I visited a maker of catering equipment that sells through dealers, who install and repair on site with hand tools. Their restaurants lack waiting staff and want a food delivery robot: the kitchen loads it, it drives itself to the table, shows and says which dishes to take, and comes back.

**Trays.** Four levels, 10 kg each, with at least 400 × 350 mm flat and 140 mm clear above. Dealers must be able to change to three levels with 220 mm clear. All dishes sit between 300 and 1,050 mm above the floor.

**Room.** Aisles are 700 mm wide, and it must turn on the spot there. At most 600 × 600 mm on the floor and 1,400 mm high. Two people carry it upstairs: 60 kg at most, empty.

**Driving.** 1.2 m/s fully laden, and a stop within 700 mm, also down a ramp. Floors are uneven tiles, mopped daily, with door strips up to 8 mm and ramps of 1 in 12. Installers may stick position markers on the ceiling, nothing on the floor.

**Safety.** It stops for people ahead, when its front touches someone, and when staff strike a stop button. Staff must be able to push it by hand when it is off. If power fails on a ramp it must not roll away.

**Power.** 15 hours of mixed service on a charge, at 40 W mean draw or less. The dealers' chargers are 48 V with a three-pin GX16 plug. Room temperature is 0 to 40 °C.

**Volume and price.** 3,000 a year, a middle-priced product: it may not look cheap, but every part has to earn its place.

**The maker.** Sheet metal and final assembly in house, mouldings bought in. There is no paint line for plastics and no welder to spare. Dealers must reach electronics, sensors and battery without taking the tray tower down.

---

## What the dining room asks for

Four trays of 10 kg on a robot of about 52 kg make 92 kg. I take the 1 in 12 ramp as 5°. The hard cases are:

- starting up the ramp laden: 79 N for the slope, 46 N for 0.5 m/s² and about 18 N of rolling drag, 143 N in all
- stopping from 1.2 m/s at 1.3 m/s²: 1.2² / (2 × 1.3) = 0.554 m
- turning on the spot between chairs 700 mm apart
- keeping grip where the tiles are not flat

## Main choices

Here x runs forward from the middle of the trays.

| Question | Taken | Alternative | Why the alternative loses |
|---|---|---|---|
| Driven axle | two wheels at x 45, four castors | axle at the rear, x −130 | the front, at x 268, would sweep at least 2 × 398 = 796 mm |
| Wheel mounting | sprung rockers | wheels fixed to the chassis | on six rigid points, a tyre over a hollow carries nothing |
| Tray support | a pillar each side | one column behind the trays | 400 N at about 260 mm is 104 N m in one foot, against 27 N m in each of two; the rear is blocked too |
| Lower shell | two halves, pushed on from the sides | one ring | it narrows below the frame plate's width, so it comes off only downward, with the robot hoisted |

## Turning in the aisle

The trays' rear corners reach furthest. With a 52 mm corner radius they lie 332.1 mm from the axle's middle, a sweep of 664 mm, which leaves 18 mm a side for steering error. Trays 20 mm longer at the rear would sweep 697 mm and leave next to none. Moving the axle 5 mm further forward would add 8 mm, so it stays at x 45.

## Keeping both tyres down

Each drive wheel sits on an aluminium rocker. The pivot is 75 mm ahead of the axle, and a front castor swivels 50 mm ahead of the pivot. Two more castors carry the rear.

A spring over each axle holds the tyre down when an uneven floor unloads the pivot. Wire 2.5, 22 outside and 16 active coils give 3.35 N/mm; squeezed from 120 to 96 mm it pushes with 80 N. The wheel drops 6.8 mm before its buffer, which leaves 58 N. A stronger spring would also unload the rear castors in a stop, so 80 N is a compromise.

Rubber buffers end the travel at 5.2° nose up and 7.3° nose down. An 8 mm strip under the front castor tilts the rocker by 8/109, or 4.2°.

## Motors and energy

The ramp start needs 143 N × 0.0825 m / 2 = 5.9 N m per wheel. A bought 6.5 inch hub motor gives 8 N m rated and 15 peak, without gears. 1.2 m/s is 139 rpm of its 200.

Its 16 mm hollow axle overhangs the rocker by 37 mm. A tyre load of 220 N bends it with 8 N m, about 23 MPa at the flat. Four M6 screws at 2.5 N m press a clamp plate on that flat with about 8 kN. The flat's edge lies 3.9 mm off the axis, so it holds about 32 N m, friction not counted.

The pack is 48 V, 16 Ah, in dense cells that keep it to 242 × 100 × 92 mm. Nine tenths of 768 Wh is 691 Wh. I reckon 27 W standing and 15 W more for half of the time, 34.5 W mean, which lasts 20 hours; a steady 40 W lasts 17. With 12 Ah it would be 15 and 13 hours, with nothing left for brakes and further sensors.

## Trays on leaning pillars

The pillars lean back 10.5°. With the face's own 1° the screen, 1.18 m up, looks 11.5° upward to a standing person. The trays stay above each other, so the pillar steps back 33.4 mm per 180 mm level. A row of eight holes, 16.7 or 33.4 mm apart, lets the same rail fit every level. Two more sets of threads, 240 and 480 mm above the lowest, give the three-level layout; they lie 5.6 mm off the upright's middle to meet the rail's holes. A single set midway would leave the top tray about 162 mm under the head, and pillars 10 mm shorter about 213 mm, where 220 is asked.

Each tray lies on three 20 × 8 aluminium bars. With all 10 kg at the middle of one bar: 100 × 402 / 4 = 10 N m, 47 MPa and 2.3 mm of sag. With 10 kg at the rear bar of the lowest tray, the harder loaded of the rail's two M5 screws takes about 460 N.

## Seeing, touching and stopping

- A lidar looks through a slot 169 mm above the floor, over 189°. Two stereo cameras look forward and up past the trays.
- A camera in the head reads the ceiling markers.
- A tape switch lies behind the rubber bumper. The bumper's lip stands behind the lower shell's nose, so a push there closes the switch too.
- The deck stands about 27 mm ahead of the bumper, so a flat obstacle would touch it first. A second tape switch, 4 mm thick in its soft cover, runs across the deck's nose and round its front corners.
- Stop button and tape switches act on a line to both motor drives, which brake without the computer.
- A drive that is off shorts its motor as a brake. A button under the head releases it while held, so that staff can push the robot.

## Materials and processes

At 3,000 a year moulds pay for the shells and trays. ABS moulded in its colour needs no paint, and screws replace welds.

| Pieces | Material | Process, and what it asks |
|---|---|---|
| Floor, frame plate, battery door | steel S235 | laser; flat, tapped |
| Side walls, pivot cheeks, bulkheads | steel S235 | cut or stamped, then bent; one channel section |
| Upright feet | steel S355, 6 mm | laser, bent, drilled |
| Rockers | aluminium 6061 | sawn and milled; one shape for both sides |
| Pivot pins | hardened shaft steel | turned |
| Uprights | aluminium 6063 | extruded; thick inner wall for threads |
| Crossbeam, display bracket, hatch | aluminium 5052 | laser, bent where needed |
| Tray rails | steel DC01, 2 mm | stamped and bent |
| Shells, hood, trays, slot shelf | ABS | injection moulded; draft, mostly 3 mm walls |
| Bumper; tray pads | EPDM; silicone | moulded |
| Front pane, camera windows | acrylic | laser |

Bought in: motors, castors, bushes, buffers, battery, computer, sensors, screen and switches.

## Cables

The head's supply and stop wires climb the left pillar, its data the right. Motor leads leave the hollow axles in slack loops that follow the rocker. The pack's leads have slack to lower it through the floor and unplug it there.

## Assembly and service

1. Fit rear castors, rockers, motors and walls to the floor plate.
2. Hold the frame plate down against the springs and screw it on.
3. Add uprights, electronics and bumper; lower the deck over the uprights.
4. Build the head, then close the pillars.
5. Fit sensors, service panel, lower shells and hatch.
6. Fit rails and trays, and last the battery from below.

For service the tower stays. The lowest tray comes off with four screws and the hatch with ten. Each lower shell half has three screws under the hatch and two below; then lidar and stereo cameras slide out to the front. The battery door has six screws. It lies 42 mm above the floor and the pack is 92 mm high, so dealers need a service stand, which isn't designed yet.

## Check against the brief

None of the changes asked for below is in the model yet, and all of them hold up its release.

- **Tray load:** met for the bars: 47 MPa, where 6061-T6 yields at about 240. The strength of tray floor, rails and feet has to be worked out. **Flat area:** met, 430 × 370 mm.
- **Clear height:** met with four levels: 161 mm between trays, about 162 mm over the top one, under the head. Met with three: 221 mm between trays up to the heads of the bars' screws, 223 mm over the flat area under a sagging bar, about 222 mm over the top one. **Dish height:** met, 389 to 929 mm.
- **Turning:** met at 664 mm.
- **Size:** met, about 513 × 519 × 1,274 mm over the stop button. **Mass:** met at the rated 52 kg. That leaves 8 kg for brakes, further sensors and longer base; to be weighed.
- **Speed:** met by calculation: 139 of 200 rpm, and 4.0 of 8 N m up a ramp.
- **Stop:** 554 mm on the level. Down a ramp I estimate up to 607 mm on a dry floor; to be tested. The 93 mm left are 0.08 s at 1.2 m/s, so the delay of sensors and drives has to be worked out.
- **Door strips and ramps:** to be tested. Laden, a strip may take nearly the peak torque: 2 × 15 / 0.0825 = 364 N at the tyres. Wet tiles don't give that grip, so the castors must grow or the tyres carry more.
- **15 hours:** met by calculation, even at a steady 40 W: 768 × 0.9 / 40 = 17 hours; to be tested in mixed service, also cold and with an aged pack, which must keep 87 % of its capacity for 40 W. **Mean draw:** 34.5 W, to which the new brakes and sensors may add 5.5 W at most; to be tested. Two brakes of some 10 W, open half of the time, would add 10 W, so their current must drop once they are open.
- **Charger:** the GX16 socket fits; pin order and end voltage must be asked of the dealers. **0 to 40 °C:** to be tested; the computer has no fan, and air rises through the frame plate.
- **People ahead:** to be tested.
- **Showing and saying the dishes:** by a 7 inch screen and two 5 W loudspeakers; to be tested in a full dining room.
- **Front touch:** met only at the bumper and the deck's nose, with a tape switch each. The trays' front edges, 18 mm further back, need one too. After a touch at full speed it runs on 554 mm; the force on a person has to be worked out.
- **Stop button:** met. **Pushing when off:** partly met, only while the pack has some charge and the stop button is released. The brakes below need a hand release at the head that works without power, and only while held.
- **Ramp without power:** missed. Laden, it creeps at an estimated 0.1 m/s, as there is no friction brake. Should the changes bring the robot to 60 kg, the slope pulls with 86 N: each drive wheel needs a spring-applied one of over 86 × 0.0825 / 2 = 3.5 N m to hold it, and more to stop it once it rolls. Only 11 mm are free between motor and rocker, so the wheels may have to move outward.
- **No painted plastics, no welds, service with the tower up:** met, but for the battery's stand. **Cost:** not costed.

Weak spots, and what must change:

- About 50 N forward at the head tips the empty robot (estimate). Pivots and front castors must move forward, within the 87 mm left to 600; how far has to be worked out with the tyres' grip.
- With only the upper trays full, a stop down a ramp can lift the rear castors (estimate). That move must cure this too.
- A sudden power loss at full speed can pitch it. The brakes must replace the shorted windings, with a torque tested to stop it laden down a ramp and not to pitch it empty.
- On wet floors it must brake more gently, and slip shows only once it brakes. So after mopping staff set it on the screen to 0.6 m/s, braked at 0.5 m/s²: 0.6² / (2 × 0.5) = 0.36 m on the level. That it stops within 700 mm on wet tiles, also down a ramp, is to be tested.
- Nothing senses steps or the space behind, so the drives hold it to 0.3 m/s in reverse. Sensors must watch the floor 700 mm ahead, and floor and space behind; where they look out of the shells has to be worked out.

design.py (build123d, millimetres) builds the pieces and their assembly, and ends with product, the parts list, where each made piece names the folder of its shop programs. Its other words: bodies: what moves as one, the first standing still; joins: how the copies of a body hold; joints: a tree, each at 0 in the pose drawn; stops: copies that meet at the end of a range; rolls: how it runs on the floor; springs: their two ends; cables: drawn only; order: each copy with the way it comes from, and how far; show: about six seconds of the product at work; along: threaded on before the wire is fixed; carries: the load of its use; yearly: how many are made in a year; spec: the ratings, loads, sizes and flows of such a product; drives: what moves each axis; tools: tool points with their payload; tolerances: datums, sizes and fits that matter, by piece. Part 1 of 3:

FILE: design.py
import math
from functools import cache

from build123d import *


# +x is forward, +y the robot's left; x = 0 is the middle of the tray rails
WALL = 3  # moulded shells
SEAM = 0.6
DRAFT = 0.6  # degrees, on deep walls of hard mouldings; seats and rubber have none
SIDES = (1, -1)  # left, right
LOW = (Align.CENTER, Align.CENTER, Align.MIN)
HIGH = (Align.CENTER, Align.CENTER, Align.MAX)
CLEAR = {3: 3.4, 4: 4.5, 5: 5.5, 6: 6.6}  # ISO 273 medium
SHELL_HOLE = 5.2  # M4 in a large moulding, with room for its shrinkage
FLOAT = {3: 4, 4: 5.5}  # holes that take up the tolerances of a bent piece
PITCH = {3: 0.5, 4: 0.7, 5: 0.8, 6: 1.0}

# Drive wheels and suspension: on each side a carrier rocks on a pivot, with the drive wheel behind it and a front castor ahead
# It shares out whatever rests on the pivot, and a spring over the axle keeps the tyre down where an uneven floor takes the weight off that pivot
AXLE_X = 45  # each 5 mm further toward the round covers would widen the spin by 8 mm
WHEEL_D, WHEEL_W, TRACK = 165, 46, 380  # 6.5 inch hub motor
AXLE_Z = WHEEL_D / 2
AXLE_D, AXLE_FLAT, AXLE_L = 16, 7, 71  # the flat's distance from the axis; length from the wheel's middle
CASTOR_H, CASTOR_D, CASTOR_TRAIL, CASTOR_X = 70, 50, 16, 170  # a short trail lets the front pair stand far forward
PIVOT_X = 120  # far enough ahead of the centre of mass to keep the rear castors down against the springs in a laden stop on a ramp
CARRIER_TAIL, CARRIER_NOSE, CARRIER_W, CARRIER_H = 125, 82, 72, 32  # lengths from the pivot
PIVOT_Z = CASTOR_H + CARRIER_H / 2
AXLE_ARM, CASTOR_ARM, BUFFER_ARM = AXLE_X - PIVOT_X, CASTOR_X - PIVOT_X, -111
AXLE_IN = 6  # the axis lies this far above the floor of the clamp's channel
CLAMP_SINK = AXLE_Z - AXLE_IN - CASTOR_H
CLAMP_L, CLAMP_W, CLAMP_T, CLAMP_Y, CLAMP_ROOM = 44, 30, 8, 19, 48  # it bridges the axle's flat; screws at 2.5 N m hold 48 N m
CLAMP_HOLES = [(x, y) for x in (14, -14) for y in (8, -8)]
CARRIER_TAP = 12  # depth of its M6 threads
BUSH_D, BUSH_L, BUSH_FLANGE, BUSH_T, BORE_LEAD = 14, 15, 20, 1, 0.5  # flanged plain bush, pressed into an H7 bore
PIN_D, PIN_TAP, PIN_LEAD, END_PLAY = 12, 14, 0.6, 0.4
PIN_L = CARRIER_W + 2 * BUSH_T + END_PLAY
PIN_SEAT, SPIGOT_D, SPIGOT_L, PIN_WASHER_T = 8, 7.97, 3.5, 1  # a spigot at each end stands in an H7 hole of side wall and cheek
BUFFER_D, BUFFER_H, BUFFER_STUD, BUFFER_TAP, STOP_POST_L = 25, 10, 18, 20, 70  # rubber buffers under and over the carrier's tail
TAIL_L, TAIL_UNDER, TAIL_OVER = 30, 1.8, 2.5  # the tail is stepped on both faces, which sets its travel
NOSE_UP, NOSE_DOWN = 5.2, 7.3  # degrees to the buffers, enough for a 5 degree ramp and a 10 mm sill
SPRING_D, SPRING_WIRE, SPRING_COILS, SPRING_FREE = 22, 2.5, 16, 120  # ends closed and ground
POCKET_D, POCKET_DEEP = 23, 3  # the spring's seat in the carrier
GUIDE_D, GUIDE_L, GUIDE_LAND, GUIDE_TIP, GUIDE_TAP = 16, 50, 15, 11, 14  # it centres the spring under the frame plate, and tapers to let it bend

# Chassis
FLOOR_Z, FLOOR_T = 46, 5
FLOOR_TOP = FLOOR_Z + FLOOR_T
FLOOR = [(-184, 221, 85), (219, 221, 105)]  # half outline: x, y, corner radius
WHEEL_BAY, BAY_W = 173, 52
FRAME_Z, FRAME_T = 195, 5
FRAME_TOP = FRAME_Z + FRAME_T
FRAME = [(-208, 236, 75), (241, 236, 110)]
STOREY = FRAME_Z - FLOOR_TOP
SPRING_Z = CASTOR_H + CARRIER_H - POCKET_DEEP
SPRING_L = FRAME_Z - SPRING_Z
CHANNEL_T, CHANNEL_FLANGE, CHANNEL_HOLE = 4, 28, 20
CHANNEL = [(CHANNEL_FLANGE, CHANNEL_T / 2), (CHANNEL_T / 2, CHANNEL_T / 2), (CHANNEL_T / 2, STOREY - CHANNEL_T / 2), (CHANNEL_FLANGE, STOREY - CHANNEL_T / 2)]  # middle of the sheet
SIDE_WALL_X, SIDE_WALL_Y, SIDE_WALL_L, SIDE_WALL_HOLES = -4, 76, 272, (-116, 0, 116)
SIDE_WALLS = [Location((SIDE_WALL_X, side * SIDE_WALL_Y, FLOOR_TOP), (0, 0, side * 90)) for side in SIDES]
WALL_SEATS = [(0, side * (PIVOT_X - SIDE_WALL_X), PIVOT_Z - FLOOR_TOP) for side in SIDES]  # one at each end, so that a wall serves either side
PIN_Y = SIDE_WALL_Y + CHANNEL_T
CARRIER_Y, CHEEK_Y = PIN_Y + PIN_L / 2, PIN_Y + PIN_L + CHANNEL_T
CHEEK_X, CHEEK_L, CHEEK_HOLES = 112, 44, (-13, 13)  # it holds the pin's outer end and props the frame plate beside the pillar's foot
CHEEKS = [Location((CHEEK_X, side * CHEEK_Y, FLOOR_TOP), (0, 0, -side * 90)) for side in SIDES]
CHEEK_SEATS = [(0, side * (PIVOT_X - CHEEK_X), PIVOT_Z - FLOOR_TOP) for side in SIDES]  # it too serves either side: the pin takes the front seat
BULKHEAD_L, BULKHEAD_HOLES = 100, (-36, 36)
BULKHEADS = [Location((100, 0, FLOOR_TOP)), Location((-148, 0, FLOOR_TOP), (0, 0, 180))]
CASTOR_BAY, BAY_MOUTH = 82, 60
FRONT_BAY = [(-36, 40, 15), (44, 40, 39)]  # half outline about a front castor, which swings forward as it rises
REAR_X, REAR_Y, HAT_TURN = -128, 168, 40  # rear castors, and the angle of their brackets
CASTOR_AT = [(x, side * y) for x, y in ((CASTOR_X, CARRIER_Y), (REAR_X, REAR_Y)) for side in SIDES]
CASTOR_HOLES = [(x, y) for x in (24, -24) for y in (24, -24)]
HAT_T, HAT_W, HAT_TOP, HAT_R, HAT_HALF, HAT_END = 3, 40, 66, 8, 39.5, 64
HAT_HOLES = [(x, y) for x in (54, -54) for y in (10, -10)]
HATS = [Location((REAR_X, side * REAR_Y, FLOOR_TOP), (0, 0, side * HAT_TURN)) for side in SIDES]
SHEET = 2  # small brackets
BATTERY, BATTERY_X, BATTERY_SOCKET, BATTERY_DATA, PACK_SOCKET_H = (242, 100, 92), -24, -110, -128, 8
DOOR, DOOR_T, DOORWAY = (264, 156), 4, (248, 110)  # the pack is strapped to a door under the floor plate and comes down with it
DOOR_Z = FLOOR_Z - DOOR_T
DOOR_SCREWS = [(BATTERY_X + x, side * 65) for x in (106, 0, -106) for side in SIDES]
FOAM, FOAM_T, BATTERY_PAD = 80, 4, 3  # its pads: side, free and squeezed thickness
STRAP_W, STRAP_HALF, STRAP_END, STRAP_HOLE = 25, 51.5, 72, 63
STRAPS = [Location((BATTERY_X + x, 0, FLOOR_Z), (0, 0, 90)) for x in (-60, 60)]
SPEAKER_AT, SPEAKER_CUT = [(165, side * 42) for side in SIDES], 48
SPEAKER_HOLES = [(x, y) for x in (21, -21) for y in (21, -21)]

# Sensors and electronics in the base
LIDAR_AT = (185, 0, 130)
LIDAR_HOLES = [(x, y) for x in (21, -21) for y in (21, -21)]
LIDAR_MOUNT = BULKHEADS[0] * Pos(CHANNEL_T, 0, LIDAR_AT[2] - FLOOR_TOP)
LIDAR_BRACKET, LIDAR_BRACKET_W = [(SHEET / 2, -40), (SHEET / 2, -SHEET / 2), (113, -SHEET / 2)], 64
LIDAR_FIXINGS = [(22, -14), (-22, -14), (0, -31)]  # y, z
SHELF_X, SHELF_Z, SHELF_CUT, SHELF_INSET = 149, 150, 58, 6  # the black floor of the lidar slot
GUARD_X, GUARD_Y, GUARD_H = 95, 223, 35  # its wall keeps fingers in the slot from the tyres
SHELF_POSTS = [(166, side * y) for y in (55, 148) for side in SIDES]
EYE_AIM, EYE_LENS, EYE_H = 45, (-1.5, 0, -5.2), 13.5  # the cameras look forward and up, past the trays
EYE_HOLES, EYE_BRACKET_W, EYE_FOOT = (11, -11), 36, -38
EYE_NOTCH, EYE_NOTCH_W = -22, 42  # each camera comes up through a notch in the frame plate and is screwed on from below
PANEL_X, PANEL_W, PANEL_BOTTOM = -214, 124, 122
PANEL = [(PANEL_X + SHEET / 2, PANEL_BOTTOM), (PANEL_X + SHEET / 2, FRAME_Z - SHEET / 2), (-188, FRAME_Z - SHEET / 2)]
PANEL_HOLES = [(-197, side * 48) for side in SIDES]
SWITCH_AT, SOCKET_AT, DOCK_Z, DOCK_HOLES = (32, 167), (-32, 167), 141, (34, -34)  # y, z
BOARD_T, STANDOFF, BOARD_EDGE = 1.6, 8, 4.5
POWER_BOARD, DRIVE_BOARD, HEAD_BOARD = (100, 130), (150, 76), (56, 150)
POWER_AT = Location((-5, 0, FRAME_TOP + STANDOFF))
DRIVES_AT = [Location((-33, side * 140, FRAME_TOP + STANDOFF)) for side in SIDES]
POWER_SOCKETS = {"battery": (35, 0), "left drive": (6, 57), "right drive": (6, -57), "head": (-24, 59), "bumper": (-24, -59),
                 "switch": (-44, 48), "computer": (-44, 14), "charger": (-44, -40), "dock": (-44, -24), "left stop": (24, 58), "right stop": (24, -58), "pack": (42, -18), "nose": (42, 18)}
DRIVE_SOCKETS = {"supply": (46, 32), "can": (-69, -16), "phases": (69, -9), "encoder": (-44, -32), "stop": (57, -32)}
HEAD_SOCKETS = {"supply": (0, 68), "stop": (16, 56), "release": (-2, 57), "data": (-21, -58), "camera": (18, -60), "display": (-3, -46), "antenna": (10, -28)}  # the last is on the compute module
MODULE_Y = -6
MODULE_HOLES = [(x, MODULE_Y + y) for x in (16.5, -16.5) for y in (24, -24)]  # the compute module's four M2.5 screws and spacers are not drawn
COMPUTER_PORTS, COMPUTER_PITCH, COMPUTER_PORT_Z = 5, 13, 14
COMPUTER_X, COMPUTER = -113, (86, 110, 30)
COMPUTER_HOLES = [(x, y) for x in (32, -32) for y in (62, -62)]
IMU_X, IMU_HOLES = 97, (17, -17)
GROMMET_D, DRIVER_HOLE = 20, 9
GROMMETS = [(66, 0), (142, 0), *((x, side * y) for x, y in ((85, 117), (-180, 84), (COMPUTER_X - COMPUTER_PITCH, 122)) for side in SIDES)]
FRAME_WINDOWS = [(-135, side * 195, 60, 30) for side in SIDES]  # x, y, length, width

# Base shells: levels are z, front, rear, half width; the plan is widest at the round covers
WIDEST_X, FULL_FRONT, FULL_REAR = 85, 3.3, 6.5
SKIRT_LEVELS = [(20, 226, -176, 226), (80, 237, -211, 237), (140, 248, -222, 245), (200, 258, -224, 250), (260, 263, -224, 251)]
DECK_LEVELS = [(195, 265, -225, 252), (350, 262, -222, 249)]
WAIST = [(-260, 204), (-150, 206), (-70, 213), (-10, 230), (40, 246), (90, 248), (150, 240), (210, 231), (290, 226)]  # seam between deck and skirt
SKIRT_Z = 41
SKIRT_SEAM, SKIRT_SEAM_W, SKIRT_STEP = (95, 210), 1, 4  # x, z of the seam that rises from behind the round cover; rebate under the deck's edge
SKIRT_TAB, TAB_HOLE = [(30, SKIRT_Z), (62, 28)], (80, 37)
SLOT_X, SLOT_Z, SLOT_H = 124, 169, 23  # lidar slot, drafted so that it is highest at the front
PORT_W, PORT_H, PORT_Z = 110, 56, 156  # opening for the service panel
LUG_W, BUMPER_LUG_W = 18, 14
# Screws of the left skirt: two from below and three through the hatch, so that it comes off with the deck and the tower in place
UNDER_LUGS, FLOOR_LUGS, FRAME_LUGS = [(-74, 211)], [(170, 190)], [(x, 170) for x in (-144, 63, 182)]
LUG_SLEEVE, LUG_FLANGE, LUG_HOLE, LUG_INSERT = 7, 14, 7.5, 4  # steel sleeves in closed holes, and an insert in the floor lug, take the screws' clamp
SKIRT_LUGS = [(FLOOR_Z, -1, UNDER_LUGS, 10, WALL, LUG_HOLE), (FLOOR_TOP, 1, FLOOR_LUGS, 20, LUG_INSERT, 5), (FRAME_TOP, 1, FRAME_LUGS, 66, WALL, LUG_HOLE)]  # seat, its side, screws, way to the plate's edge, height, hole
FINGERS = [(1, 72), (1, 108), (1, 144), (1, 190), (1, 214), (-1, 70), (-1, 110), (-1, 192)]  # nose or tail, z: ribs that reach behind the other half
FINGER_T, FINGER_H, FINGER_L, FINGER_PLAY, FINGER_ROOT = 1.5, 5, 10, 0.3, 190
DECK_Z, DECK_EDGE = 258, 2
WELLS = [(x, side * y) for x, y in ((-160, 120), (182, 119)) for side in SIDES]  # inside the gasket
SPRUE_D = 12
HATCH = [(-187, 199, 43), (221, 199, 40), (221, 126, 24), (155, 35, 20)]  # under the inlay: the way to boards, fuse and plugs
HATCH_T, HATCH_SEAT, HATCH_RIM = 2, 12, 19
HATCH_SCREWS = [(-180.5, 0), (148.5, 0), *((x, side * y) for x, y in ((-180.5, 145), (-80, 192.5), (75, 192.5), (214.5, 155)) for side in SIDES)]
GASKET_T, GASKET_STEP = 3, 2  # free and squeezed
BRIDGE_X, BRIDGE_W = FRAME_LUGS[1][0], 30
INLAY_T = 2
HATCH_Z = DECK_Z - INLAY_T - HATCH_T
INLAY = [(-190, 202, 45), (224, 202, 42), (224, 125, 12), (158, 34, 20)]  # half outline: x, y, corner radius
NOTCH_Y, NOTCH_W, NOTCH = 40, 24, 10  # finger notch in its rear edge; the hatch is cut back further under it
FOOT_Y, FOOT_SLOPE = 204, 8  # inner face of the pillar's foot
FOOT_REAR = [(-5, DECK_Z + 0.5), (38, 276), (56, 316)]
FOOT_FRONT = [(171, 336), (191, 288), (220, DECK_Z - 0.5)]
FOOT_SEAM = [(30, 333), (92, 320), (195, 349)]
HUMP = [(240, 146), (160, 34)]  # half plan of the camera hump
EYE_AT, EYE_TURN, EYE_TILT = (233, 74, 266), 35, 14  # stereo camera windows, of acrylic that passes infrared
EYE_L, EYE_W, PANE_T = 38, 13, 1.5
DISC_D, DISC_AT, DISC_TILT, DISC_WALL = 160, (87, 253, 146), 5, 2.5  # round side covers
DISC_SEATS = [(87, 244, 192), (45, 238, 120), (129, 238, 120)]
BUMPER_X, BUMPER_Z, BUMPER_H, BUMPER_OUT = 100, 26, 24, 18  # it stands this far outside the floor plate
BUMPER_WALL, TAPE_T, BUMPER_IN, BUMPER_SLEEVE = 4, 2.5, 3.5, 6  # it rests 1 clear of the tape switch
BUMPER_LUGS = [(209, 0, 0), *((x, side * y, side * turn) for x, y, turn in ((209, 70, 0), (146, 205, 70)) for side in SIDES)]  # x, y, the way to the wall
BUMPER_LIP, LIP_H = [(FLOOR[1][0] + BUMPER_IN, 60), (226, 60), (228, 5)], 7  # it stands up behind the skirts' nose, so that a push there closes the switch too
BUMPER_SCREWS = [lug[:2] for lug in BUMPER_LUGS]
NOSE_X, NOSE_Z, NOSE_H, NOSE_T, NOSE_LEAD = 150, 244, 10, 4, (10, 249)  # second tape switch, on the deck's nose and front corners; the last is y, z of its lead

# Pillars: u runs forward from the pillar's centre line, w up along it
LEAN = 10.5
ROOT_X = 143
PILLAR = Location((ROOT_X, 0, FRAME_TOP), (0, -LEAN, 0))
LINER_Y, LINER_T = 216.5, 2
COVER_ENDS = [(100, -63, 53), (940, -52, 53)]  # w, rear u, front u
COVER_CROWN = [(0, 248.5), (0.5, 249), (0.76, 247), (1, 242)]  # share of the depth, y
COVER_SCREWS = [(u, w) for w in (275, 650, 860) for u in (-43, 42)]
LINER_SCREWS = [(10, 165), (10, 902)]
UPRIGHT_U, UPRIGHT_W, UPRIGHT_T, UPRIGHT_L = -6, 60, 20, 968
UPRIGHT_WALL, UPRIGHT_LAND = 3.5, 7  # the thick inner wall carries the threads
UPRIGHT_Y = LINER_Y + LINER_T
CLIP_U, CLIP_Y, CLIP_H, CLIPS = UPRIGHT_U + UPRIGHT_W / 2, 228, 4.5, (190, 520, 850)  # on the upright's front
FOOT_T, FOOT_W, FOOT_R = 6, 72, 10
CLINCH_HOLE = 8.7  # self-clinching nut M6
FOOT = [(-58, FOOT_T / 2), (-FOOT_T / 2, FOOT_T / 2), (-FOOT_T / 2, 78)]
FOOT_BASE_HOLES = [(x, y) for x in (-26, -47) for y in (26, -26)]
FOOT_LEG_HOLES = [(y, z) for y in (14, -14) for z in (28, 66)]
DOWEL_D, DOWEL_L, FOOT_DOWELS = 5, 12, [(y, 47) for y in (20, -20)]  # they fix the lean; reamed through foot and upright in a fixture
FOOT_X, MITRE_GAP = 126, 1
FEET = [Location((FOOT_X, side * UPRIGHT_Y, FRAME_TOP), (0, 0, side * 90)) for side in SIDES]

# Head, in the pillars' frame: rows are u, half width, height
HEAD_W = 918
HEAD = PILLAR * Pos(0, 0, HEAD_W)
NECK_Z = 1092  # seam between hood and pillar covers
FACE_U, FACE_WALL, FACE_EDGE, FACE_TILT = 53, 3.8, 5, 1
FACE = Plane((FACE_U, 0, 0), x_dir=(0, 1, 0), z_dir=(math.cos(math.radians(FACE_TILT)), 0, math.sin(math.radians(FACE_TILT))))
HOOD_ROWS = [(-185, 214, 172), (-150, 233, 180), (-115, 242, 181), (-80, 246, 178), (-45, 249, 173), (-10, 249, 166), (25, 247, 156), (60, 241, 143)]
HOOD_FULL, HOOD_BASE = 6, -30
CHIN = [(-53, 0), (-62, 44), (-83, 87), (-116, 122), (-150, 150), (-176, 180)]  # the head's underside from the side
ARCH_R = 24
FASCIA = [(220, 17, 34), (209, 118, 48), (0, 131, 1500)]  # half outline: y, w, corner radius
FASCIA_T = 2
SCREEN, DISPLAY, SCREEN_AT = (156, 90), (165, 100, 7), 72  # 7 inch panel, 1024 x 600
DISPLAY_BACK = FACE.location * Pos(0, SCREEN_AT, -FASCIA_T - DISPLAY[2])
DISPLAY_HOLES = [(y, w) for y in (76, -76) for w in (24, -24)]  # M3 in its back
BACKING_W, BACKING_DROP, BACKING_END, BACKING_WINDOW = 188, 36, 4, (116, 44)  # the bracket that carries it from the crossbeam
BACKING_SCREWS, POST_ROOM = [(15, side * 84) for side in SIDES], 9
ANTENNA_AT = FACE.location * Pos(-150, 50, -FACE_WALL) * Rot(180, 0, 90)  # inside the hood's face
SKY_D = 50  # label camera's window, of acrylic that passes infrared
SKY = Location((-56, 0, 174.5), (0, 8.5, 0))
STOP_AT, STOP_WELL, STOP_HOLE = (-6, 185, 147), 40, 16.2  # on the far shoulder, proud of the hood for a palm; IEC 60947-5-1 mounting hole
BEAM_T, BEAM_TOP = 4, 124
BEAM = [(side * (UPRIGHT_Y - BEAM_T / 2), w) for side, w in ((-1, 8), (-1, BEAM_TOP - BEAM_T / 2), (1, BEAM_TOP - BEAM_T / 2), (1, 8))]
BEAM_AT = Location((UPRIGHT_U, 0, 0), (0, 0, 90))
BEAM_SCREWS = [(UPRIGHT_U + du, w) for du in (15, -15) for w in (19, 39)]
HOOD_SCREWS = [(UPRIGHT_U + du, side * 100) for du in (18, -18) for side in SIDES]
CHIN_WELLS = [(u, side * y, w) for u, y, w in ((4, 140, BEAM_TOP - BEAM_T), (-104, 120, 138)) for side in SIDES]
HEAD_BOARD_AT = Location((UPRIGHT_U, 0, BEAM_TOP - BEAM_T - STANDOFF), (0, 180, 0))
SKY_MOUNT = Location((-63.5, 0, 133.5), (0, LEAN, 0))  # level seat of the label camera, with its lens 2 under the pane
SKY_BRACKET_W, SKY_BRACKET_END, SKY_HOLES, SKY_FIXINGS = 44, 9, (14, -14), [(-1, 13), (-1, -13)]
LENS_D, LENS_SEAT = 14, 31  # the lens barrel, and the face that carries the lamps
SEAL_D, SEAL_BORE, SEAL_L, SEAL_SQUEEZE = 18.5, LENS_D - 0.3, 11.5, 2.4  # black sponge round the lens, pressed against the pane, keeps the lamps' glare out
RELEASE_AT, RELEASE_WELL, RELEASE_HOLE = (-95, 60, 121), 30, 19.2  # hold-to-run freewheel button, sunk into the chin where a hand grips the head to push

# Trays
TRAY_Z, TRAY_PITCH, TRAYS = 383, 180, 4  # underside of the lowest tray's floor
LEVELS = [TRAY_Z + k * TRAY_PITCH for k in range(TRAYS)]
STATIONS = [*LEVELS, TRAY_Z + 240, TRAY_Z + 480]  # the lowest and the last two serve the three-tray layout
TRAY = [(-245, 60, 400), (-232, 213, 52), (250, 213, 55), (250, 72, 14), (218, 50, 10)]  # half outline: x, y, corner radius
RIM_UP, RIM_DOWN, RIM_EDGE = 12, 2, 0.9  # the rounded rim stands 5.6 above the pad's waves
TRAY_T = 4
RIB_T, RIB_H, RIB_PITCH, RIBS = 1.8, 4, 48, 8
PAD_T, WAVE_PITCH, WAVE_W, WAVE_H, WAVES = 1.5, 28, 15, 0.9, 14  # a plain band is left at each end
RAIL_T, RAIL_END = 2, 198
RAIL_Y = LINER_Y - RAIL_T  # the tray goes in between the rails with 1.5 a side
RAIL = [(-RAIL_END, -12, 0), (RAIL_END, -12, 0), (RAIL_END, 6, 3), (150, 25, 20), (-60, 25, 100), (-RAIL_END, 9, 3)]  # x, z, corner radius
RAIL_ROW, SPARE_D = 17.5, 3.5
STATION_SPARES, SINGLE_SPARES = [(12, 9), (-12, 9), (0, 1.5)], [(-48, 9), (190, 1.5), (-190, 1.5)]  # x, z of the small holes
BAR_L, BAR_W, BAR_T = 423, 20, 8
LEDGE_W, LEDGE_R, LEDGE_Y = 22, 3, 201  # the rail's lower edge is bent inward, and the bars lie on it
LEDGE = [(-LEDGE_W, -BAR_T - RAIL_T / 2), (RAIL_T / 2, -BAR_T - RAIL_T / 2), (RAIL_T / 2, 30)]
BAR_X = (-188, -52, 188)
SUNK_D, SUNK_HOLE = 6.72, 3.6  # head of ISO 10642 M3; ISO 273 coarse
TRAY_SCREW_Y = 96  # under the pad
BAR_TAPS = {3: TRAY_SCREW_Y, 4: LEDGE_Y}


def tan(degrees):
    return math.tan(math.radians(degrees))


def pillar_x(z):
    return ROOT_X - (z - FRAME_TOP) * tan(LEAN)


def on_pillar(x, z):
    """u and w of a point given by x and z."""
    p = (PILLAR.inverse() * Pos(x, 0, z)).position
    return p.X, p.Z


def both(half):
    """A whole outline from its left half."""
    return [*half, *((x, -y, *rest) for x, y, *rest in reversed(half))]


def rounded_polygon(corners, inset=0.0):
    """A face through corners (x, y, radius)."""
    turn = sum(a[0] * b[1] - a[1] * b[0] for a, b in zip(corners, [*corners[1:], corners[0]]))
    with BuildSketch(mode=Mode.PRIVATE) as outline:
        Polygon(*[c[:2] for c in corners[::1 if turn > 0 else -1]], align=None)
        for x, y, radius in corners:
            if radius:
                fillet(outline.vertices().sort_by_distance((x, y, 0))[0], radius)
        if inset:
            offset(amount=-inset)
    return outline.sketch.face()


def plan(z, front, rear, half, inset=0.0):
    """The base's outline at one level: two superellipses that meet where it is widest, with draft at the centre plane."""
    points, steps = [], [0]
    for k in range(25):
        c, s = math.cos(k * math.pi / 24), math.sin(k * math.pi / 24) * (k < 24)
        a, n = (front - WIDEST_X, FULL_FRONT) if c > 0 else (WIDEST_X - rear, FULL_REAR)
        r = (abs(c) ** n + s ** n) ** (-1 / n)
        normal = Vector(math.copysign(abs(c) ** (n - 1), c) / a, s ** (n - 1) / half).normalized()
        points.append(Vector(WIDEST_X + r * c * (a - tan(1) * half * r * s), half * r * s, z) - normal * inset)
        steps.append(steps[-1] + (1 if k < 11 else 1.2 if k < 13 else 1.4))
    return Wire([Edge.make_spline([Vector(p.X, side * p.Y, z) for p in points], parameters=steps[:-1]) for side in SIDES])


def across(edges):
    """A side profile in x and z, drawn through the robot's whole width."""
    return Solid.extrude(Plane.XZ.offset(300) * Face(Wire(edges)), (0, 600, 0))


def lines(*points):
    return [Edge.make_line(a, b) for a, b in zip(points, points[1:])]


def under_waist(lift):
    points = [(x, z + lift) for x, z in WAIST]
    return across([Edge.make_spline([Vector(p) for p in points]), *lines(points[-1], (points[-1][0], -50), (points[0][0], -50), points[0])])


def under_foot_seam(lift):
    a, b, c = [(x, z + lift) for x, z in FOOT_SEAM]
    return across([Edge.make_three_point_arc(a, b, c), *lines(c, (400, c[1]), (400, 0), (-400, 0), (-400, a[1]), a)])


def eye_plane(side):
    """The slope of the hump that holds a stereo camera's window; x points downhill."""
    x, y, z = EYE_AT
    return Plane(Pos(x, side * y, z) * Rot(0, 0, side * EYE_TURN) * Rot(0, EYE_TILT, 0))


@cache
def skirt_body(inset=0.0):
    return Solid.make_loft([plan(*level, inset) for level in SKIRT_LEVELS])


@cache
def deck_body(inset=0.0):
    """The white upper base with the pillars' feet and the camera hump; with an inset, the room under it."""
    top = DECK_LEVELS[1][0]
    with BuildPart(mode=Mode.PRIVATE) as feet:
        with BuildSketch(Plane.XZ.offset(-FOOT_Y + 20)):
            with BuildLine():
                ThreePointArc(*FOOT_REAR)
                Polyline(FOOT_REAR[-1], (FOOT_REAR[-1][0] + 1.5, top + 20), (FOOT_FRONT[0][0] - 8, top + 20), FOOT_FRONT[0])
                ThreePointArc(*FOOT_FRONT)
                Polyline(FOOT_FRONT[-1], (FOOT_FRONT[-1][0] + 40, DECK_Z - 20), (FOOT_REAR[0][0] - 100, DECK_Z - 20), (FOOT_REAR[0][0] - 100, DECK_Z - 7), FOOT_REAR[0])
            make_face()
            if inset:
                offset(amount=-inset, kind=Kind.INTERSECTION)
        extrude(amount=90, dir=(0, 1, 0))
        split(bisect_by=Plane((0, FOOT_Y, DECK_Z), z_dir=(0, 1, -tan(FOOT_SLOPE))).offset(inset))
        mirror(about=Plane.XZ)
    with BuildPart(mode=Mode.PRIVATE) as hump:
        with BuildSketch(Plane.XY.offset(DECK_Z - 10)):
            add(rounded_polygon(both([(320, HUMP[0][1], 0), *((x, y, 0) for x, y in HUMP)]), inset))
        extrude(amount=50, taper=12)
        for side in SIDES:
            split(bisect_by=eye_plane(side).offset(-inset), keep=Keep.BOTTOM)
    with BuildPart(mode=Mode.PRIVATE) as deck:
        with Locations((0, 0, DECK_Z - inset)):
            Box(700, 600, 100, align=HIGH)
        add([feet.part, hump.part])
        with BuildSketch(Plane.XY.offset(DECK_Z - INLAY_T - inset)):
            add(rounded_polygon(both(INLAY), -SEAM - inset / 2))
        extrude(amount=INLAY_T, mode=Mode.SUBTRACT)
        add(Solid.make_loft([plan(*level, inset) for level in DECK_LEVELS], ruled=True), mode=Mode.INTERSECT)
        if not inset:
            flanks = deck.faces().filter_by(GeomType.BSPLINE).sort_by(SortBy.AREA)[-2:]
            fillet([e for e in flanks.edges() if DECK_Z - 1 < e.center().Z < top - 1], DECK_EDGE)
    return deck.part


def cover_section(w, rear, front, inset, edge_y):
    """A pillar cover's section: a crowned face, two rounded edges and two drafted flanks."""
    crown = [Vector(rear + inset + share * (front - rear - 2 * inset), y - inset, w) for share, y in COVER_CROWN]
    feet = [Vector(p.X + way * (p.Y - edge_y) * tan(1.5), edge_y, w) for p, way in ((crown[0], -1), (crown[-1], 1))]
    face = Face(Wire([Edge.make_spline(crown), *lines(crown[-1], feet[1], feet[0], crown[0])]))
    return face.fillet_2d(4.5 - inset, face.vertices().sort_by(Axis.Y)[-2:]).outer_wire()


@cache
def cover_body(inset=0.0):
    return Solid.make_loft([cover_section(*end, inset, LINER_Y - inset) for end in COVER_ENDS], ruled=True)


def hood_section(u, half, high, inset):
    points = []
    for k in range(25):
        c, s = math.cos(k * math.pi / 24), math.sin(k * math.pi / 24) * (k < 24)
        r, tall = (abs(c) ** HOOD_FULL + s ** HOOD_FULL) ** (-1 / HOOD_FULL), high - HOOD_BASE
        normal = Vector(0, math.copysign(abs(c) ** (HOOD_FULL - 1), c) / half, s ** (HOOD_FULL - 1) / tall).normalized()
        points.append(Vector(u, r * c * (half - tan(1.2) * tall * r * s), HOOD_BASE + tall * r * s) - normal * inset)
    return Wire([Edge.make_spline(points, parameters=list(range(25))), Edge.make_line(points[-1], points[0])])


@cache
def hood_body(inset=0.0):
    """The hood's outer body, closed by the face; with an inset, the room in it."""
    face = FACE.offset(-inset * FACE_WALL / WALL)
    hood = Solid.make_loft([hood_section(*row, inset) for row in HOOD_ROWS]).split(face, Keep.BOTTOM)
    front = hood.faces().filter_by(GeomType.PLANE).sort_by(Axis.X)[-1]
    return hood.fillet(FACE_EDGE - inset, [front.edges().sort_by(SortBy.LENGTH)[-1]])


def over_chin(lift, floor):
    """All that lies above the head's sloping underside and above w = floor."""
    curve = Edge.make_spline([Vector(p) for p in [(CHIN[0][0] + 2, -40), *CHIN, (CHIN[-1][0] - 25, CHIN[-1][1] + 27)]])
    points = [curve @ (k / 12) + (curve % (k / 12)).rotate(Axis.Z, -90) * lift for k in range(13)]
    block = across([Edge.make_spline(points), *lines(points[-1], (points[-1].X, 260), (120, 260), (120, points[0].Y), points[0])])
    return block.split(Plane.XY.offset(floor))


def fascia_outline(inset=0.0):
    return rounded_polygon([*FASCIA, *((-y, w, radius) for y, w, radius in FASCIA[-2::-1])], inset)


def neck_plane(lift=0.0):
    """The level seam under the hood, in the head's frame."""
    return Plane(HEAD.inverse() * Pos(0, 0, NECK_Z + lift))


def disc_plane():
    return Plane(DISC_AT, x_dir=(1, 0, 0), z_dir=(0, 1, -tan(DISC_TILT)))


@cache
def disc_body(inset=0.0):
    """A round side cover: a shallow dish inside a rounded rim."""
    r = DISC_D / 2
    with BuildPart(mode=Mode.PRIVATE) as disc:
        with BuildSketch(Plane.XZ):
            add(rounded_polygon([(0, -2 - inset, 0), (r - 20, -2 - inset, 30), (r - 10, -inset, 10), (r - 1.5 - inset, -inset, 4.5 - inset), (r + 4 - inset, -40 - inset, 0), (0, -40 - inset, 0)]))
        revolve(axis=Axis.Z)
    return disc_plane().location * disc.part


def hat(half, end, height, t):
    """The middle line of a top-hat strip that clears the given height."""
    return [(-end, t / 2), (-half, t / 2), (-half, height + t / 2), (half, height + t / 2), (half, t / 2), (end, t / 2)]


def hat_plan(end):
    """A castor bracket from above: a square seat between two narrower legs."""
    quarter = [(HAT_TOP / 2, HAT_TOP / 2, HAT_R), (HAT_TOP / 2, HAT_W / 2, HAT_T / 2), (end, HAT_W / 2, HAT_R)]
    return both([*((-x, y, r) for x, y, r in quarter[::-1]), *quarter])


def strip(path, t, width, radius=None):
    """Sheet bent along a middle line in x and z; the inside radius is one thickness unless given."""
    r = radius or t
    points = [Vector(p) for p in path]
    ways = [(b - a).normalized() for a, b in zip(points, points[1:])]
    left, right = [], []
    for p, a, b in zip(points, [ways[0], *ways], [*ways, ways[-1]]):
        out, turn = (a + b).rotate(Axis.Z, 90) * (t / 2 / (1 + a.dot(b))), round(a.cross(b).Z, 6)
        left.append(((p + out).X, (p + out).Y, turn and (r if turn > 0 else r + t)))
        right.append(((p - out).X, (p - out).Y, turn and (r + t if turn > 0 else r)))
    return Solid.extrude(Plane.XZ.offset(width / 2) * rounded_polygon(left + right[::-1]), (0, width, 0))


def along(at, way):
    """A place whose z axis points the given way."""
    return Plane(at, z_dir=way).location


def bore(at, way, d, depth):
    return Solid.make_cylinder(d / 2, depth, Plane(at, z_dir=way))


def taper(at, way, d, depth, draft):
    """A boss or core pin that widens (or, with negative draft, narrows) from its start."""
    return Solid.make_cone(d / 2, d / 2 + depth * tan(draft), depth, Plane(at, z_dir=way))


def blind_thread(at, way, d, depth):
    """A tapped hole: the thread, three pitches of tap drill and the drill's point."""
    core, deep = d - PITCH[d], depth + 3 * PITCH[d]
    point = Solid.make_cone(core / 2, 0, 0.3 * core, Plane(Vector(at) + Vector(way) * deep, z_dir=way))
    return bore(at, way, d, depth).fuse(bore(at, way, core, deep), point)


def spots(places, points):
    """x and y of a hole pattern on each of several placed pieces."""
    return [tuple((place * Pos(*p)).position)[:2] for place in places for p in points]


def paired(points):
    return [(x, side * y) for side in SIDES for x, y in points]


def board_holes(size):
    return [(i * (size[0] / 2 - BOARD_EDGE), j * (size[1] / 2 - BOARD_EDGE)) for i in (1, -1) for j in (1, -1)]


def station(level):
    """x of the upright's middle on the rail of one level."""
    return pillar_x(level + RAIL_ROW) + UPRIGHT_U


def rail_screws(level):
    """x and z of the two screws that hold a rail at one level, in those of its holes that lie best on the upright."""
    steps = round((level - TRAY_Z) / (TRAY_PITCH / 2))
    return [(station(TRAY_Z) + (k - steps) * RAIL_PITCH, level + RAIL_ROW) for k in (1, -1)]


UP, DOWN = (0, 0, 1), (0, 0, -1)
RAIL_PITCH = TRAY_PITCH / 2 * tan(LEAN)  # the pillar steps back by two holes from level to level
HAT = hat(HAT_HALF, HAT_END, CASTOR_H - FLOOR_TOP, HAT_T)
STRAP = hat(STRAP_HALF, STRAP_END, BATTERY[2] + BATTERY_PAD, SHEET)
EYE_BASES = [Location((EYE_AT[0], side * EYE_AT[1], FRAME_TOP), (0, 0, side * EYE_TURN)) for side in SIDES]
EYE_SEAT = Location((0, 0, EYE_AT[2] - FRAME_TOP), (0, EYE_TILT, 0)) * Location(EYE_LENS, (0, EYE_AIM - EYE_TILT, 0)) * Pos(0, 0, -EYE_H)
EYE_LEG = [(EYE_SEAT * Pos(x, 0, -SHEET / 2)).position for x in (14, -7)]
EYE_BRACKET = [*((x, -FRAME_T - SHEET / 2) for x in (EYE_FOOT - 9, EYE_LEG[0].X)), *((p.X, p.Z) for p in EYE_LEG)]
SKY_END = (SKY_MOUNT * Pos(-18, 0, -SHEET / 2)).position
SKY_BRACKET = [(SKY_END.X, SKY_END.Z), (SKY_END.X + (SKY_END.Z - BEAM_TOP - SHEET / 2) / tan(LEAN), BEAM_TOP + SHEET / 2), (SKY_BRACKET_END, BEAM_TOP + SHEET / 2)]
BACKING_TIP = (DISPLAY_BACK * Pos(0, -BACKING_DROP, -BEAM_T / 2)).position
BACKING_TOP = BEAM_TOP - 1.5 * BEAM_T
BACKING = [(BACKING_END, BACKING_TOP), (BACKING_TIP.X - (BACKING_TOP - BACKING_TIP.Z) * tan(FACE_TILT), BACKING_TOP), (BACKING_TIP.X, BACKING_TIP.Z)]
INLAY_NOTCH = [(INLAY[0][0] + x, NOTCH_Y + y, r) for x, y, r in both([(0, -NOTCH_W / 2, 3), (NOTCH, -NOTCH_W / 2, 6)])]
WALL_SCREWS = [p for places, holes in ((SIDE_WALLS, SIDE_WALL_HOLES), (BULKHEADS, BULKHEAD_HOLES), (CHEEKS, CHEEK_HOLES)) for p in spots(places, [(CHANNEL_HOLE, y) for y in holes])]
CARRIER_TAPS = spots([Pos(AXLE_ARM, side * CLAMP_Y) for side in SIDES], CLAMP_HOLES) + spots([Pos(CASTOR_ARM, 0)], CASTOR_HOLES)
STOP_POSTS = paired([(PIVOT_X + BUFFER_ARM, CARRIER_Y)])
SPRING_AT = paired([(AXLE_X, CARRIER_Y)])
HAT_SCREWS = spots(HATS, HAT_HOLES)
STRAP_SCREWS = spots(STRAPS, [(STRAP_HOLE, 0), (-STRAP_HOLE, 0)])
SPEAKER_SCREWS = spots([Pos(*p) for p in SPEAKER_AT], SPEAKER_HOLES)
EYE_SCREWS = spots(EYE_BASES, [(EYE_FOOT, y) for y in EYE_HOLES])
BOARD_POSTS = spots([POWER_AT], board_holes(POWER_BOARD)) + spots(DRIVES_AT, board_holes(DRIVE_BOARD))
HEAD_POSTS = spots([HEAD_BOARD_AT], board_holes(HEAD_BOARD))
COMPUTER_SCREWS = spots([Pos(COMPUTER_X, 0)], COMPUTER_HOLES)
IMU_SCREWS = [(IMU_X, y) for y in IMU_HOLES]
FLOOR_TAPS = {5: HAT_SCREWS + DOOR_SCREWS, 4: paired(UNDER_LUGS) + BUMPER_SCREWS, 3: SPEAKER_SCREWS}
FOOT_SCREWS = spots(FEET, FOOT_BASE_HOLES)
FRAME_TAPS = {4: paired(FRAME_LUGS) + WELLS + EYE_SCREWS + PANEL_HOLES + COMPUTER_SCREWS + SHELF_POSTS, 3: BOARD_POSTS + IMU_SCREWS}
BEAM_TAPS = {4: spots([BEAM_AT.inverse()], SKY_FIXINGS + BACKING_SCREWS + CHIN_WELLS[:2]), 3: spots([BEAM_AT.inverse()], HEAD_POSTS)}
UPRIGHT_DOWELS = [on_pillar(FOOT_X + y, FRAME_TOP + z) for y, z in FOOT_DOWELS]
STATION_HOLES = [on_pillar(*p) for level in STATIONS for p in rail_screws(level)]
UPRIGHT_TAPS = {6: [on_pillar(FOOT_X + y, FRAME_TOP + z) for y, z in FOOT_LEG_HOLES], 5: STATION_HOLES + LINER_SCREWS + [(u, HEAD_W + w) for u, w in BEAM_SCREWS]}


def mirrored(left):
    with BuildPart() as right:
        add(left)
        mirror(about=Plane.XZ, mode=Mode.REPLACE)
    return right.part


# Chassis

def make_floor_plate():
    with BuildPart() as plate:
        with BuildSketch():
            add(rounded_polygon(both(FLOOR)))
            with Locations(*paired([(AXLE_X, TRACK / 2)])):
                RectangleRounded(WHEEL_BAY, BAY_W, 6, mode=Mode.SUBTRACT)
            with Locations(*paired([(AXLE_X, (CARRIER_Y + TRACK / 2) / 2)])):  # clamp and motor come out downward
                RectangleRounded(CLAMP_ROOM, TRACK / 2 - CARRIER_Y, 3, mode=Mode.SUBTRACT)
            with Locations(*CASTOR_AT[:2]):
                add(rounded_polygon(both(FRONT_BAY)), mode=Mode.SUBTRACT)
            for side, place in zip(SIDES, HATS):  # the rear castors' bays open to the edge
                with Locations(place * Pos(0, side * CASTOR_BAY / 2, -FLOOR_TOP)):
                    Rectangle(BAY_MOUTH, CASTOR_BAY / 2, mode=Mode.SUBTRACT)
            with Locations((BATTERY_X, 0)):
                RectangleRounded(*DOORWAY, 4, mode=Mode.SUBTRACT)
            with Locations(*spots(STRAPS, [(0, 0)])):
                RectangleRounded(STRAP_W + 6, 2 * STRAP_END + 6, 3, mode=Mode.SUBTRACT)
            for d, points in ((CASTOR_BAY, CASTOR_AT[2:]), (SPEAKER_CUT, SPEAKER_AT), (DRIVER_HOLE, EYE_SCREWS), (CLEAR[4], WALL_SCREWS + paired(FLOOR_LUGS)), *FLOOR_TAPS.items()):
                with Locations(*points):
                    Circle(d / 2, mode=Mode.SUBTRACT)
        extrude(amount=FLOOR_T)
    return plate.part


def make_frame_plate():
    with BuildPart() as plate:
        with BuildSketch():
            add(rounded_polygon(both(FRAME)))
            for x, y, length, width in FRAME_WINDOWS:  # cooling air rises here
                with Locations((x, y)):
                    RectangleRounded(length, width, 8, mode=Mode.SUBTRACT)
            with Locations(*[place * Pos(EYE_NOTCH, 0, -FRAME_TOP) for place in EYE_BASES]):
                RectangleRounded(2 * EYE_NOTCH_W, EYE_NOTCH_W, 3, align=(Align.MIN, Align.CENTER), mode=Mode.SUBTRACT)
            for d, points in ((GROMMET_D, GROMMETS), (CLINCH_HOLE, FOOT_SCREWS), (CLEAR[6], STOP_POSTS + SPRING_AT), (CLEAR[4], WALL_SCREWS), *FRAME_TAPS.items()):
                with Locations(*points):
                    Circle(d / 2, mode=Mode.SUBTRACT)
        extrude(amount=FRAME_T)
    return plate.part


def make_side_wall():
    with BuildPart() as wall:
        add(strip(CHANNEL, CHANNEL_T, SIDE_WALL_L))
        add([bore((CHANNEL_HOLE, y, 0), UP, 4, STOREY) for y in SIDE_WALL_HOLES], mode=Mode.SUBTRACT)
        add([bore(p, (1, 0, 0), PIN_SEAT, CHANNEL_T) for p in WALL_SEATS], mode=Mode.SUBTRACT)
        with BuildSketch(Plane.YZ):  # the motor's leads loop through the foremost window
            with Locations((0, STOREY / 2)), GridLocations(62, 0, 3, 1):
                RectangleRounded(46, 104, 12)
        extrude(amount=CHANNEL_T, mode=Mode.SUBTRACT)
    return wall.part


def make_pivot_cheek():
    with BuildPart() as cheek:
        add(strip(CHANNEL, CHANNEL_T, CHEEK_L))
        add([bore((CHANNEL_HOLE, y, 0), UP, 4, STOREY) for y in CHEEK_HOLES], mode=Mode.SUBTRACT)
        add([bore(p, (1, 0, 0), PIN_SEAT, CHANNEL_T) for p in CHEEK_SEATS], mode=Mode.SUBTRACT)
    return cheek.part


def make_bulkhead():
    with BuildPart() as wall:
        add(strip(CHANNEL, CHANNEL_T, BULKHEAD_L))
        add([bore((CHANNEL_HOLE, y, 0), UP, 4, STOREY) for y in BULKHEAD_HOLES], mode=Mode.SUBTRACT)
        add([bore((0, y, LIDAR_AT[2] - FLOOR_TOP + z), (1, 0, 0), 3, CHANNEL_T) for y, z in LIDAR_FIXINGS], mode=Mode.SUBTRACT)
    return wall.part


def make_castor_bracket():
    with BuildPart() as bracket:
        add(strip(HAT, HAT_T, HAT_TOP))
        with BuildSketch():
            add(rounded_polygon(hat_plan(HAT_END)))
        extrude(amount=CASTOR_H, mode=Mode.INTERSECT)
        with Locations(*HAT_HOLES):
            Hole(CLEAR[5] / 2)
        with Locations(*CASTOR_HOLES):
            Hole(CLINCH_HOLE / 2)
    return bracket.part


def make_battery_door():
    with BuildPart() as door:
        with BuildSketch():
            with Locations((BATTERY_X, 0)):
                RectangleRounded(*DOOR, 10)
            for d, points in ((CLEAR[5], DOOR_SCREWS), (5, STRAP_SCREWS)):
                with Locations(*points):
                    Circle(d / 2, mode=Mode.SUBTRACT)
        extrude(amount=DOOR_T)
    return door.part


def make_battery_strap():
    with BuildPart() as strap:
        add(strip(STRAP, SHEET, STRAP_W))
        with GridLocations(2 * STRAP_HOLE, 0, 2, 1):
            Hole(CLEAR[5] / 2)
    return strap.part


def make_battery_pad():
    with BuildPart() as pad:
        with BuildSketch():
            RectangleRounded(FOAM, FOAM, 5)
        extrude(amount=FOAM_T)
    return pad.part

def make_wheel_carrier():
    """Tapped for the clamp at both edges, so that it serves either side; its origin lies on the underside, below the pivot."""
    with BuildPart() as carrier:
        with Locations((-CARRIER_TAIL, 0)):
            Box(CARRIER_TAIL + CARRIER_NOSE, CARRIER_W, CARRIER_H, align=(Align.MIN, Align.CENTER, Align.MIN))
        with Locations(Location((0, 0, CARRIER_H / 2), (90, 0, 0))):
            Hole(BUSH_D / 2)
        chamfer(carrier.edges().filter_by(GeomType.CIRCLE), BORE_LEAD)
        with Locations((AXLE_ARM, 0, CARRIER_H)):
            Hole(POCKET_D / 2, POCKET_DEEP)
        chamfer(carrier.edges().filter_by(GeomType.CIRCLE).sort_by(Axis.Z)[-1], BORE_LEAD)
        with BuildSketch(Plane.XZ):  # the clamp's channel and the axle's seat
            with Locations((AXLE_ARM, CLAMP_SINK)):
                Rectangle(CLAMP_ROOM, CLAMP_SINK, align=(Align.CENTER, Align.MAX))
                SlotCenterToCenter(2 * AXLE_IN, AXLE_D, rotation=90)
        extrude(amount=CARRIER_W, both=True, mode=Mode.SUBTRACT)
        for z, step in ((0, TAIL_UNDER), (CARRIER_H - TAIL_OVER, TAIL_OVER)):
            with Locations((-CARRIER_TAIL, 0, z)):
                Box(TAIL_L, CARRIER_W, step, align=(Align.MIN, Align.CENTER, Align.MIN), mode=Mode.SUBTRACT)
        add([blind_thread((x, y, CLAMP_SINK if x < 0 else 0), UP, 6, CARRIER_TAP) for x, y in CARRIER_TAPS], mode=Mode.SUBTRACT)
        add(blind_thread((BUFFER_ARM, 0, TAIL_UNDER), UP, 6, BUFFER_TAP), mode=Mode.SUBTRACT)
    return carrier.part


def make_axle_clamp():
    with BuildPart() as clamp:
        with BuildSketch():
            Rectangle(CLAMP_L, CLAMP_W)
            with Locations(*CLAMP_HOLES):
                Circle(CLEAR[6] / 2, mode=Mode.SUBTRACT)
        extrude(amount=CLAMP_T)
    return clamp.part


def make_pivot_pin():
    """Both ends are alike, so it goes in either way round."""
    with BuildPart() as pin:
        Cylinder(PIN_D / 2, PIN_L, align=LOW)
        chamfer(pin.edges().filter_by(GeomType.CIRCLE), PIN_LEAD)
        with Locations((0, 0, PIN_L / 2)):
            Cylinder(SPIGOT_D / 2, PIN_L + 2 * SPIGOT_L)
        rims = pin.edges().filter_by(GeomType.CIRCLE).sort_by(Axis.Z)
        chamfer([rims[0], rims[-1]], PIN_LEAD)
        add([blind_thread((0, 0, -SPIGOT_L), UP, 5, PIN_TAP), blind_thread((0, 0, PIN_L + SPIGOT_L), DOWN, 5, PIN_TAP)], mode=Mode.SUBTRACT)
    return pin.part


def tube(outer, inner, length):
    with BuildPart() as piece:
        with BuildSketch():
            Circle(outer / 2)
            Circle(inner / 2, mode=Mode.SUBTRACT)
        extrude(amount=length)
    return piece.part


def make_wheel_spring():
    return tube(SPRING_D, SPRING_D - 2 * SPRING_WIRE, SPRING_L)


def make_spring_guide():
    """Its origin lies on the face that seats under the frame plate."""
    with BuildPart() as guide:
        with BuildSketch(Plane.XZ):
            Polygon((0, 0), (GUIDE_D / 2, 0), (GUIDE_D / 2, GUIDE_LAND), (GUIDE_TIP / 2, GUIDE_L), (0, GUIDE_L), align=None)
        revolve(axis=Axis.Z)
        rims = guide.edges().filter_by(GeomType.CIRCLE).sort_by(Axis.Z)
        chamfer([rims[0], rims[-1]], PIN_LEAD)
        add(blind_thread((0, 0, 0), UP, 6, GUIDE_TAP), mode=Mode.SUBTRACT)
    return guide.part


def make_lidar_bracket():
    with BuildPart() as bracket:
        add(strip(LIDAR_BRACKET, SHEET, LIDAR_BRACKET_W))
        with Locations(*spots([LIDAR_MOUNT.inverse() * Pos(*LIDAR_AT)], LIDAR_HOLES)):
            Hole(CLEAR[3] / 2)
        add([bore((0, y, z), (1, 0, 0), CLEAR[3], SHEET) for y, z in LIDAR_FIXINGS], mode=Mode.SUBTRACT)
    return bracket.part


def make_slot_shelf():
    high = FRAME_Z - SHELF_Z
    with BuildPart() as shelf:
        with BuildSketch():
            with Locations((GUARD_X, 0)):
                for grow, mode in ((WALL, Mode.ADD), (0, Mode.SUBTRACT)):
                    Rectangle(SHELF_X - GUARD_X + grow, 2 * (GUARD_Y + grow), align=(Align.MIN, Align.CENTER), mode=mode)
        extrude(amount=GUARD_H, taper=DRAFT)
        with BuildSketch():
            add(rounded_polygon(both(FRAME), SHELF_INSET))
            split(bisect_by=Plane.YZ.offset(SHELF_X + 1))
            with Locations((LIDAR_AT[0] + SHELF_CUT / 2, 0)):  # open to the front, where the lidar slides out
                RectangleRounded(2 * SHELF_CUT, SHELF_CUT, 7, mode=Mode.SUBTRACT)
            with Locations(*EYE_SCREWS):
                Circle(DRIVER_HOLE / 2, mode=Mode.SUBTRACT)
        extrude(amount=WALL)
        add([taper((x, y, high), DOWN, 13, high, 1) for x, y in SHELF_POSTS])
        add([taper((x, y, high - WALL), DOWN, 9, high, 1) for x, y in SHELF_POSTS], mode=Mode.SUBTRACT)
        with Locations(*SHELF_POSTS):
            Hole(SHELL_HOLE / 2)
    return shelf.part


def make_stereo_bracket():
    with BuildPart() as bracket:
        add(strip(EYE_BRACKET, SHEET, EYE_BRACKET_W))
        add([bore((EYE_FOOT, y, -FRAME_T), DOWN, CLEAR[4], SHEET) for y in EYE_HOLES], mode=Mode.SUBTRACT)
        add([EYE_SEAT * bore((0, y, 1), DOWN, CLEAR[3], 2 * SHEET) for y in EYE_HOLES], mode=Mode.SUBTRACT)
        add(EYE_SEAT * bore((0, 0, 1), DOWN, 7, 2 * SHEET), mode=Mode.SUBTRACT)  # the camera's lead
    return bracket.part


def make_service_panel():
    with BuildPart() as panel:
        add(strip(PANEL, SHEET, PANEL_W))
        add([bore((x, y, FRAME_Z), DOWN, CLEAR[4], SHEET) for x, y in PANEL_HOLES], mode=Mode.SUBTRACT)
        with BuildSketch(Plane.YZ.offset(PANEL_X)):
            with Locations(SWITCH_AT):
                Rectangle(19.2, 13)  # rocker switch 21 x 15
            with Locations(SOCKET_AT):
                Circle(8.1)  # GX16 socket
            with Locations((0, DOCK_Z)):
                SlotOverall(30, 9)
            with Locations(*[(y, DOCK_Z) for y in DOCK_HOLES]):
                Circle(CLEAR[3] / 2)
        extrude(amount=SHEET, mode=Mode.SUBTRACT)
    return panel.part


def board(size, fixings=()):
    with BuildPart() as pcb:
        with BuildSketch():
            RectangleRounded(*size, 3)
            with Locations(*board_holes(size)):
                Circle(1.6, mode=Mode.SUBTRACT)
            for p in fixings:
                with Locations(p):
                    Circle(2.7 / 2, mode=Mode.SUBTRACT)
        extrude(amount=BOARD_T)
    return pcb.part


def make_power_board():
    return board(POWER_BOARD)


def make_drive_board():
    return board(DRIVE_BOARD)


def make_interface_board():
    return board(HEAD_BOARD, MODULE_HOLES)


# Base shells

def lidar_slot():
    with BuildPart(mode=Mode.PRIVATE) as slot:
        with BuildSketch(Plane.XZ):
            with Locations((SLOT_X - 2, SLOT_Z)):
                RectangleRounded(200, SLOT_H, 5, align=(Align.MIN, Align.CENTER))
        extrude(amount=-300, taper=DRAFT)
    return slot.part


def service_port():
    """The left half of the opening in the skirts' back."""
    y, z = PORT_W / 2, PORT_H / 2
    return Solid.extrude(Plane((PANEL_X + 5, 0, PORT_Z), x_dir=(0, 1, 0), z_dir=(1, 0, 0)) * rounded_polygon([(0, -z - y * tan(1), 0), (y, -z, 8), (y, z, 8), (0, z + y * tan(1), 0)]), (-30, 0, 0))


@cache
def skirt_shell():
    """What both halves share, drawn as the left one."""
    hem = BUMPER_Z + BUMPER_H + SEAM
    with BuildPart() as lugs:  # drafted toward the middle, so that the core draws out
        for z, way, points, to_edge, high, _ in SKIRT_LUGS:
            for x, y in points:
                for reach in (-LUG_W / 2, to_edge + 25):
                    drop = (reach - to_edge) * tan(DRAFT)
                    with BuildSketch(Plane((x, y + reach, z - way * drop), x_dir=(way, 0, 0), z_dir=(0, -1, 0))):
                        Rectangle(LUG_W + 2 * reach * tan(1), high + drop + (reach - LUG_FLANGE / 2) * tan(DRAFT), align=(Align.CENTER, Align.MIN))
                loft()
        add(skirt_body(WALL / 3), mode=Mode.INTERSECT)
    with BuildPart() as seams:
        add(under_waist(SEAM))
        add(under_waist(-SEAM - SKIRT_STEP), mode=Mode.SUBTRACT)
        with Locations((SKIRT_SEAM[0], 0, SKIRT_SEAM[1])):
            Box(SKIRT_SEAM_W, 580, 36, align=LOW)
        add(skirt_body(SEAM), mode=Mode.SUBTRACT)
    with BuildPart() as skirt:
        add(skirt_body())
        add([skirt_body(WALL), seams.part], mode=Mode.SUBTRACT)
        with BuildSketch(Plane.XZ.offset(-SEAM / 2)):  # lower edge, with the tab that ends the bumper
            Polygon((-300, SKIRT_Z), *SKIRT_TAB, (BUMPER_X - SEAM, SKIRT_TAB[1][1]), (BUMPER_X - SEAM, hem), (300, hem), (300, DECK_Z), (-300, DECK_Z), align=None)
            with Locations(TAB_HOLE):
                Circle(3.5, mode=Mode.SUBTRACT)
        extrude(amount=300, dir=(0, 1, 0), mode=Mode.INTERSECT)
        add(under_waist(-SEAM), mode=Mode.INTERSECT)
        add(lugs.part)
        add([taper((x, y - WALL, z), (0, 1, 0), 13, 16, 3) & skirt_body(WALL / 3) for x, y, z in DISC_SEATS])
        add([taper(p, (0, 1, 0), 8, 20, 3) for p in DISC_SEATS], mode=Mode.SUBTRACT)
        add([bore((x, y + 1, z), (0, -1, 0), CLEAR[3], 10) for x, y, z in DISC_SEATS], mode=Mode.SUBTRACT)
        add(bore(DISC_AT, (0, -1, 0), SPRUE_D, 20), mode=Mode.SUBTRACT)  # the sprue is drilled out behind the round cover
        add([lidar_slot(), service_port()], mode=Mode.SUBTRACT)
    return skirt.part


def skirt_half(hand, drilled=True):
    """The shell with its fingers, which lie by turns above and below those of the other hand and lock the seam fore and aft, up and down."""
    with BuildPart() as skirt:
        add(skirt_shell())
        for k, (end, level) in enumerate(FINGERS):
            z = level + hand * (-1) ** k * (FINGER_T + FINGER_PLAY) / 2
            wall = max(end * p.X for p, _ in skirt_body(WALL).find_intersection_points(Axis((0, FINGER_L, z - FINGER_T / 2), (1, 0, 0))))
            seam = Plane((end * (wall - FINGER_H), SEAM / 2, z), x_dir=(end, 0, 0), z_dir=(0, 1, 0))
            with BuildPart():
                with BuildSketch(seam):
                    Rectangle(2 * FINGER_H, FINGER_T, align=(Align.MIN, Align.CENTER))
                extrude(amount=FINGER_ROOT, taper=-DRAFT)
                add(skirt_body(WALL / 3), mode=Mode.INTERSECT)
            with BuildSketch(seam):
                Rectangle(FINGER_H - FINGER_PLAY, FINGER_T, align=(Align.MIN, Align.CENTER))
            extrude(amount=-FINGER_L, taper=1)
        if drilled:
            add([bore((x, y, z - way), (0, 0, way), hole, high + 2) for z, way, points, _, high, hole in SKIRT_LUGS for x, y in points], mode=Mode.SUBTRACT)
    return skirt.part


def make_left_skirt():
    return skirt_half(1)


def make_right_skirt():
    return mirrored(skirt_half(-1))
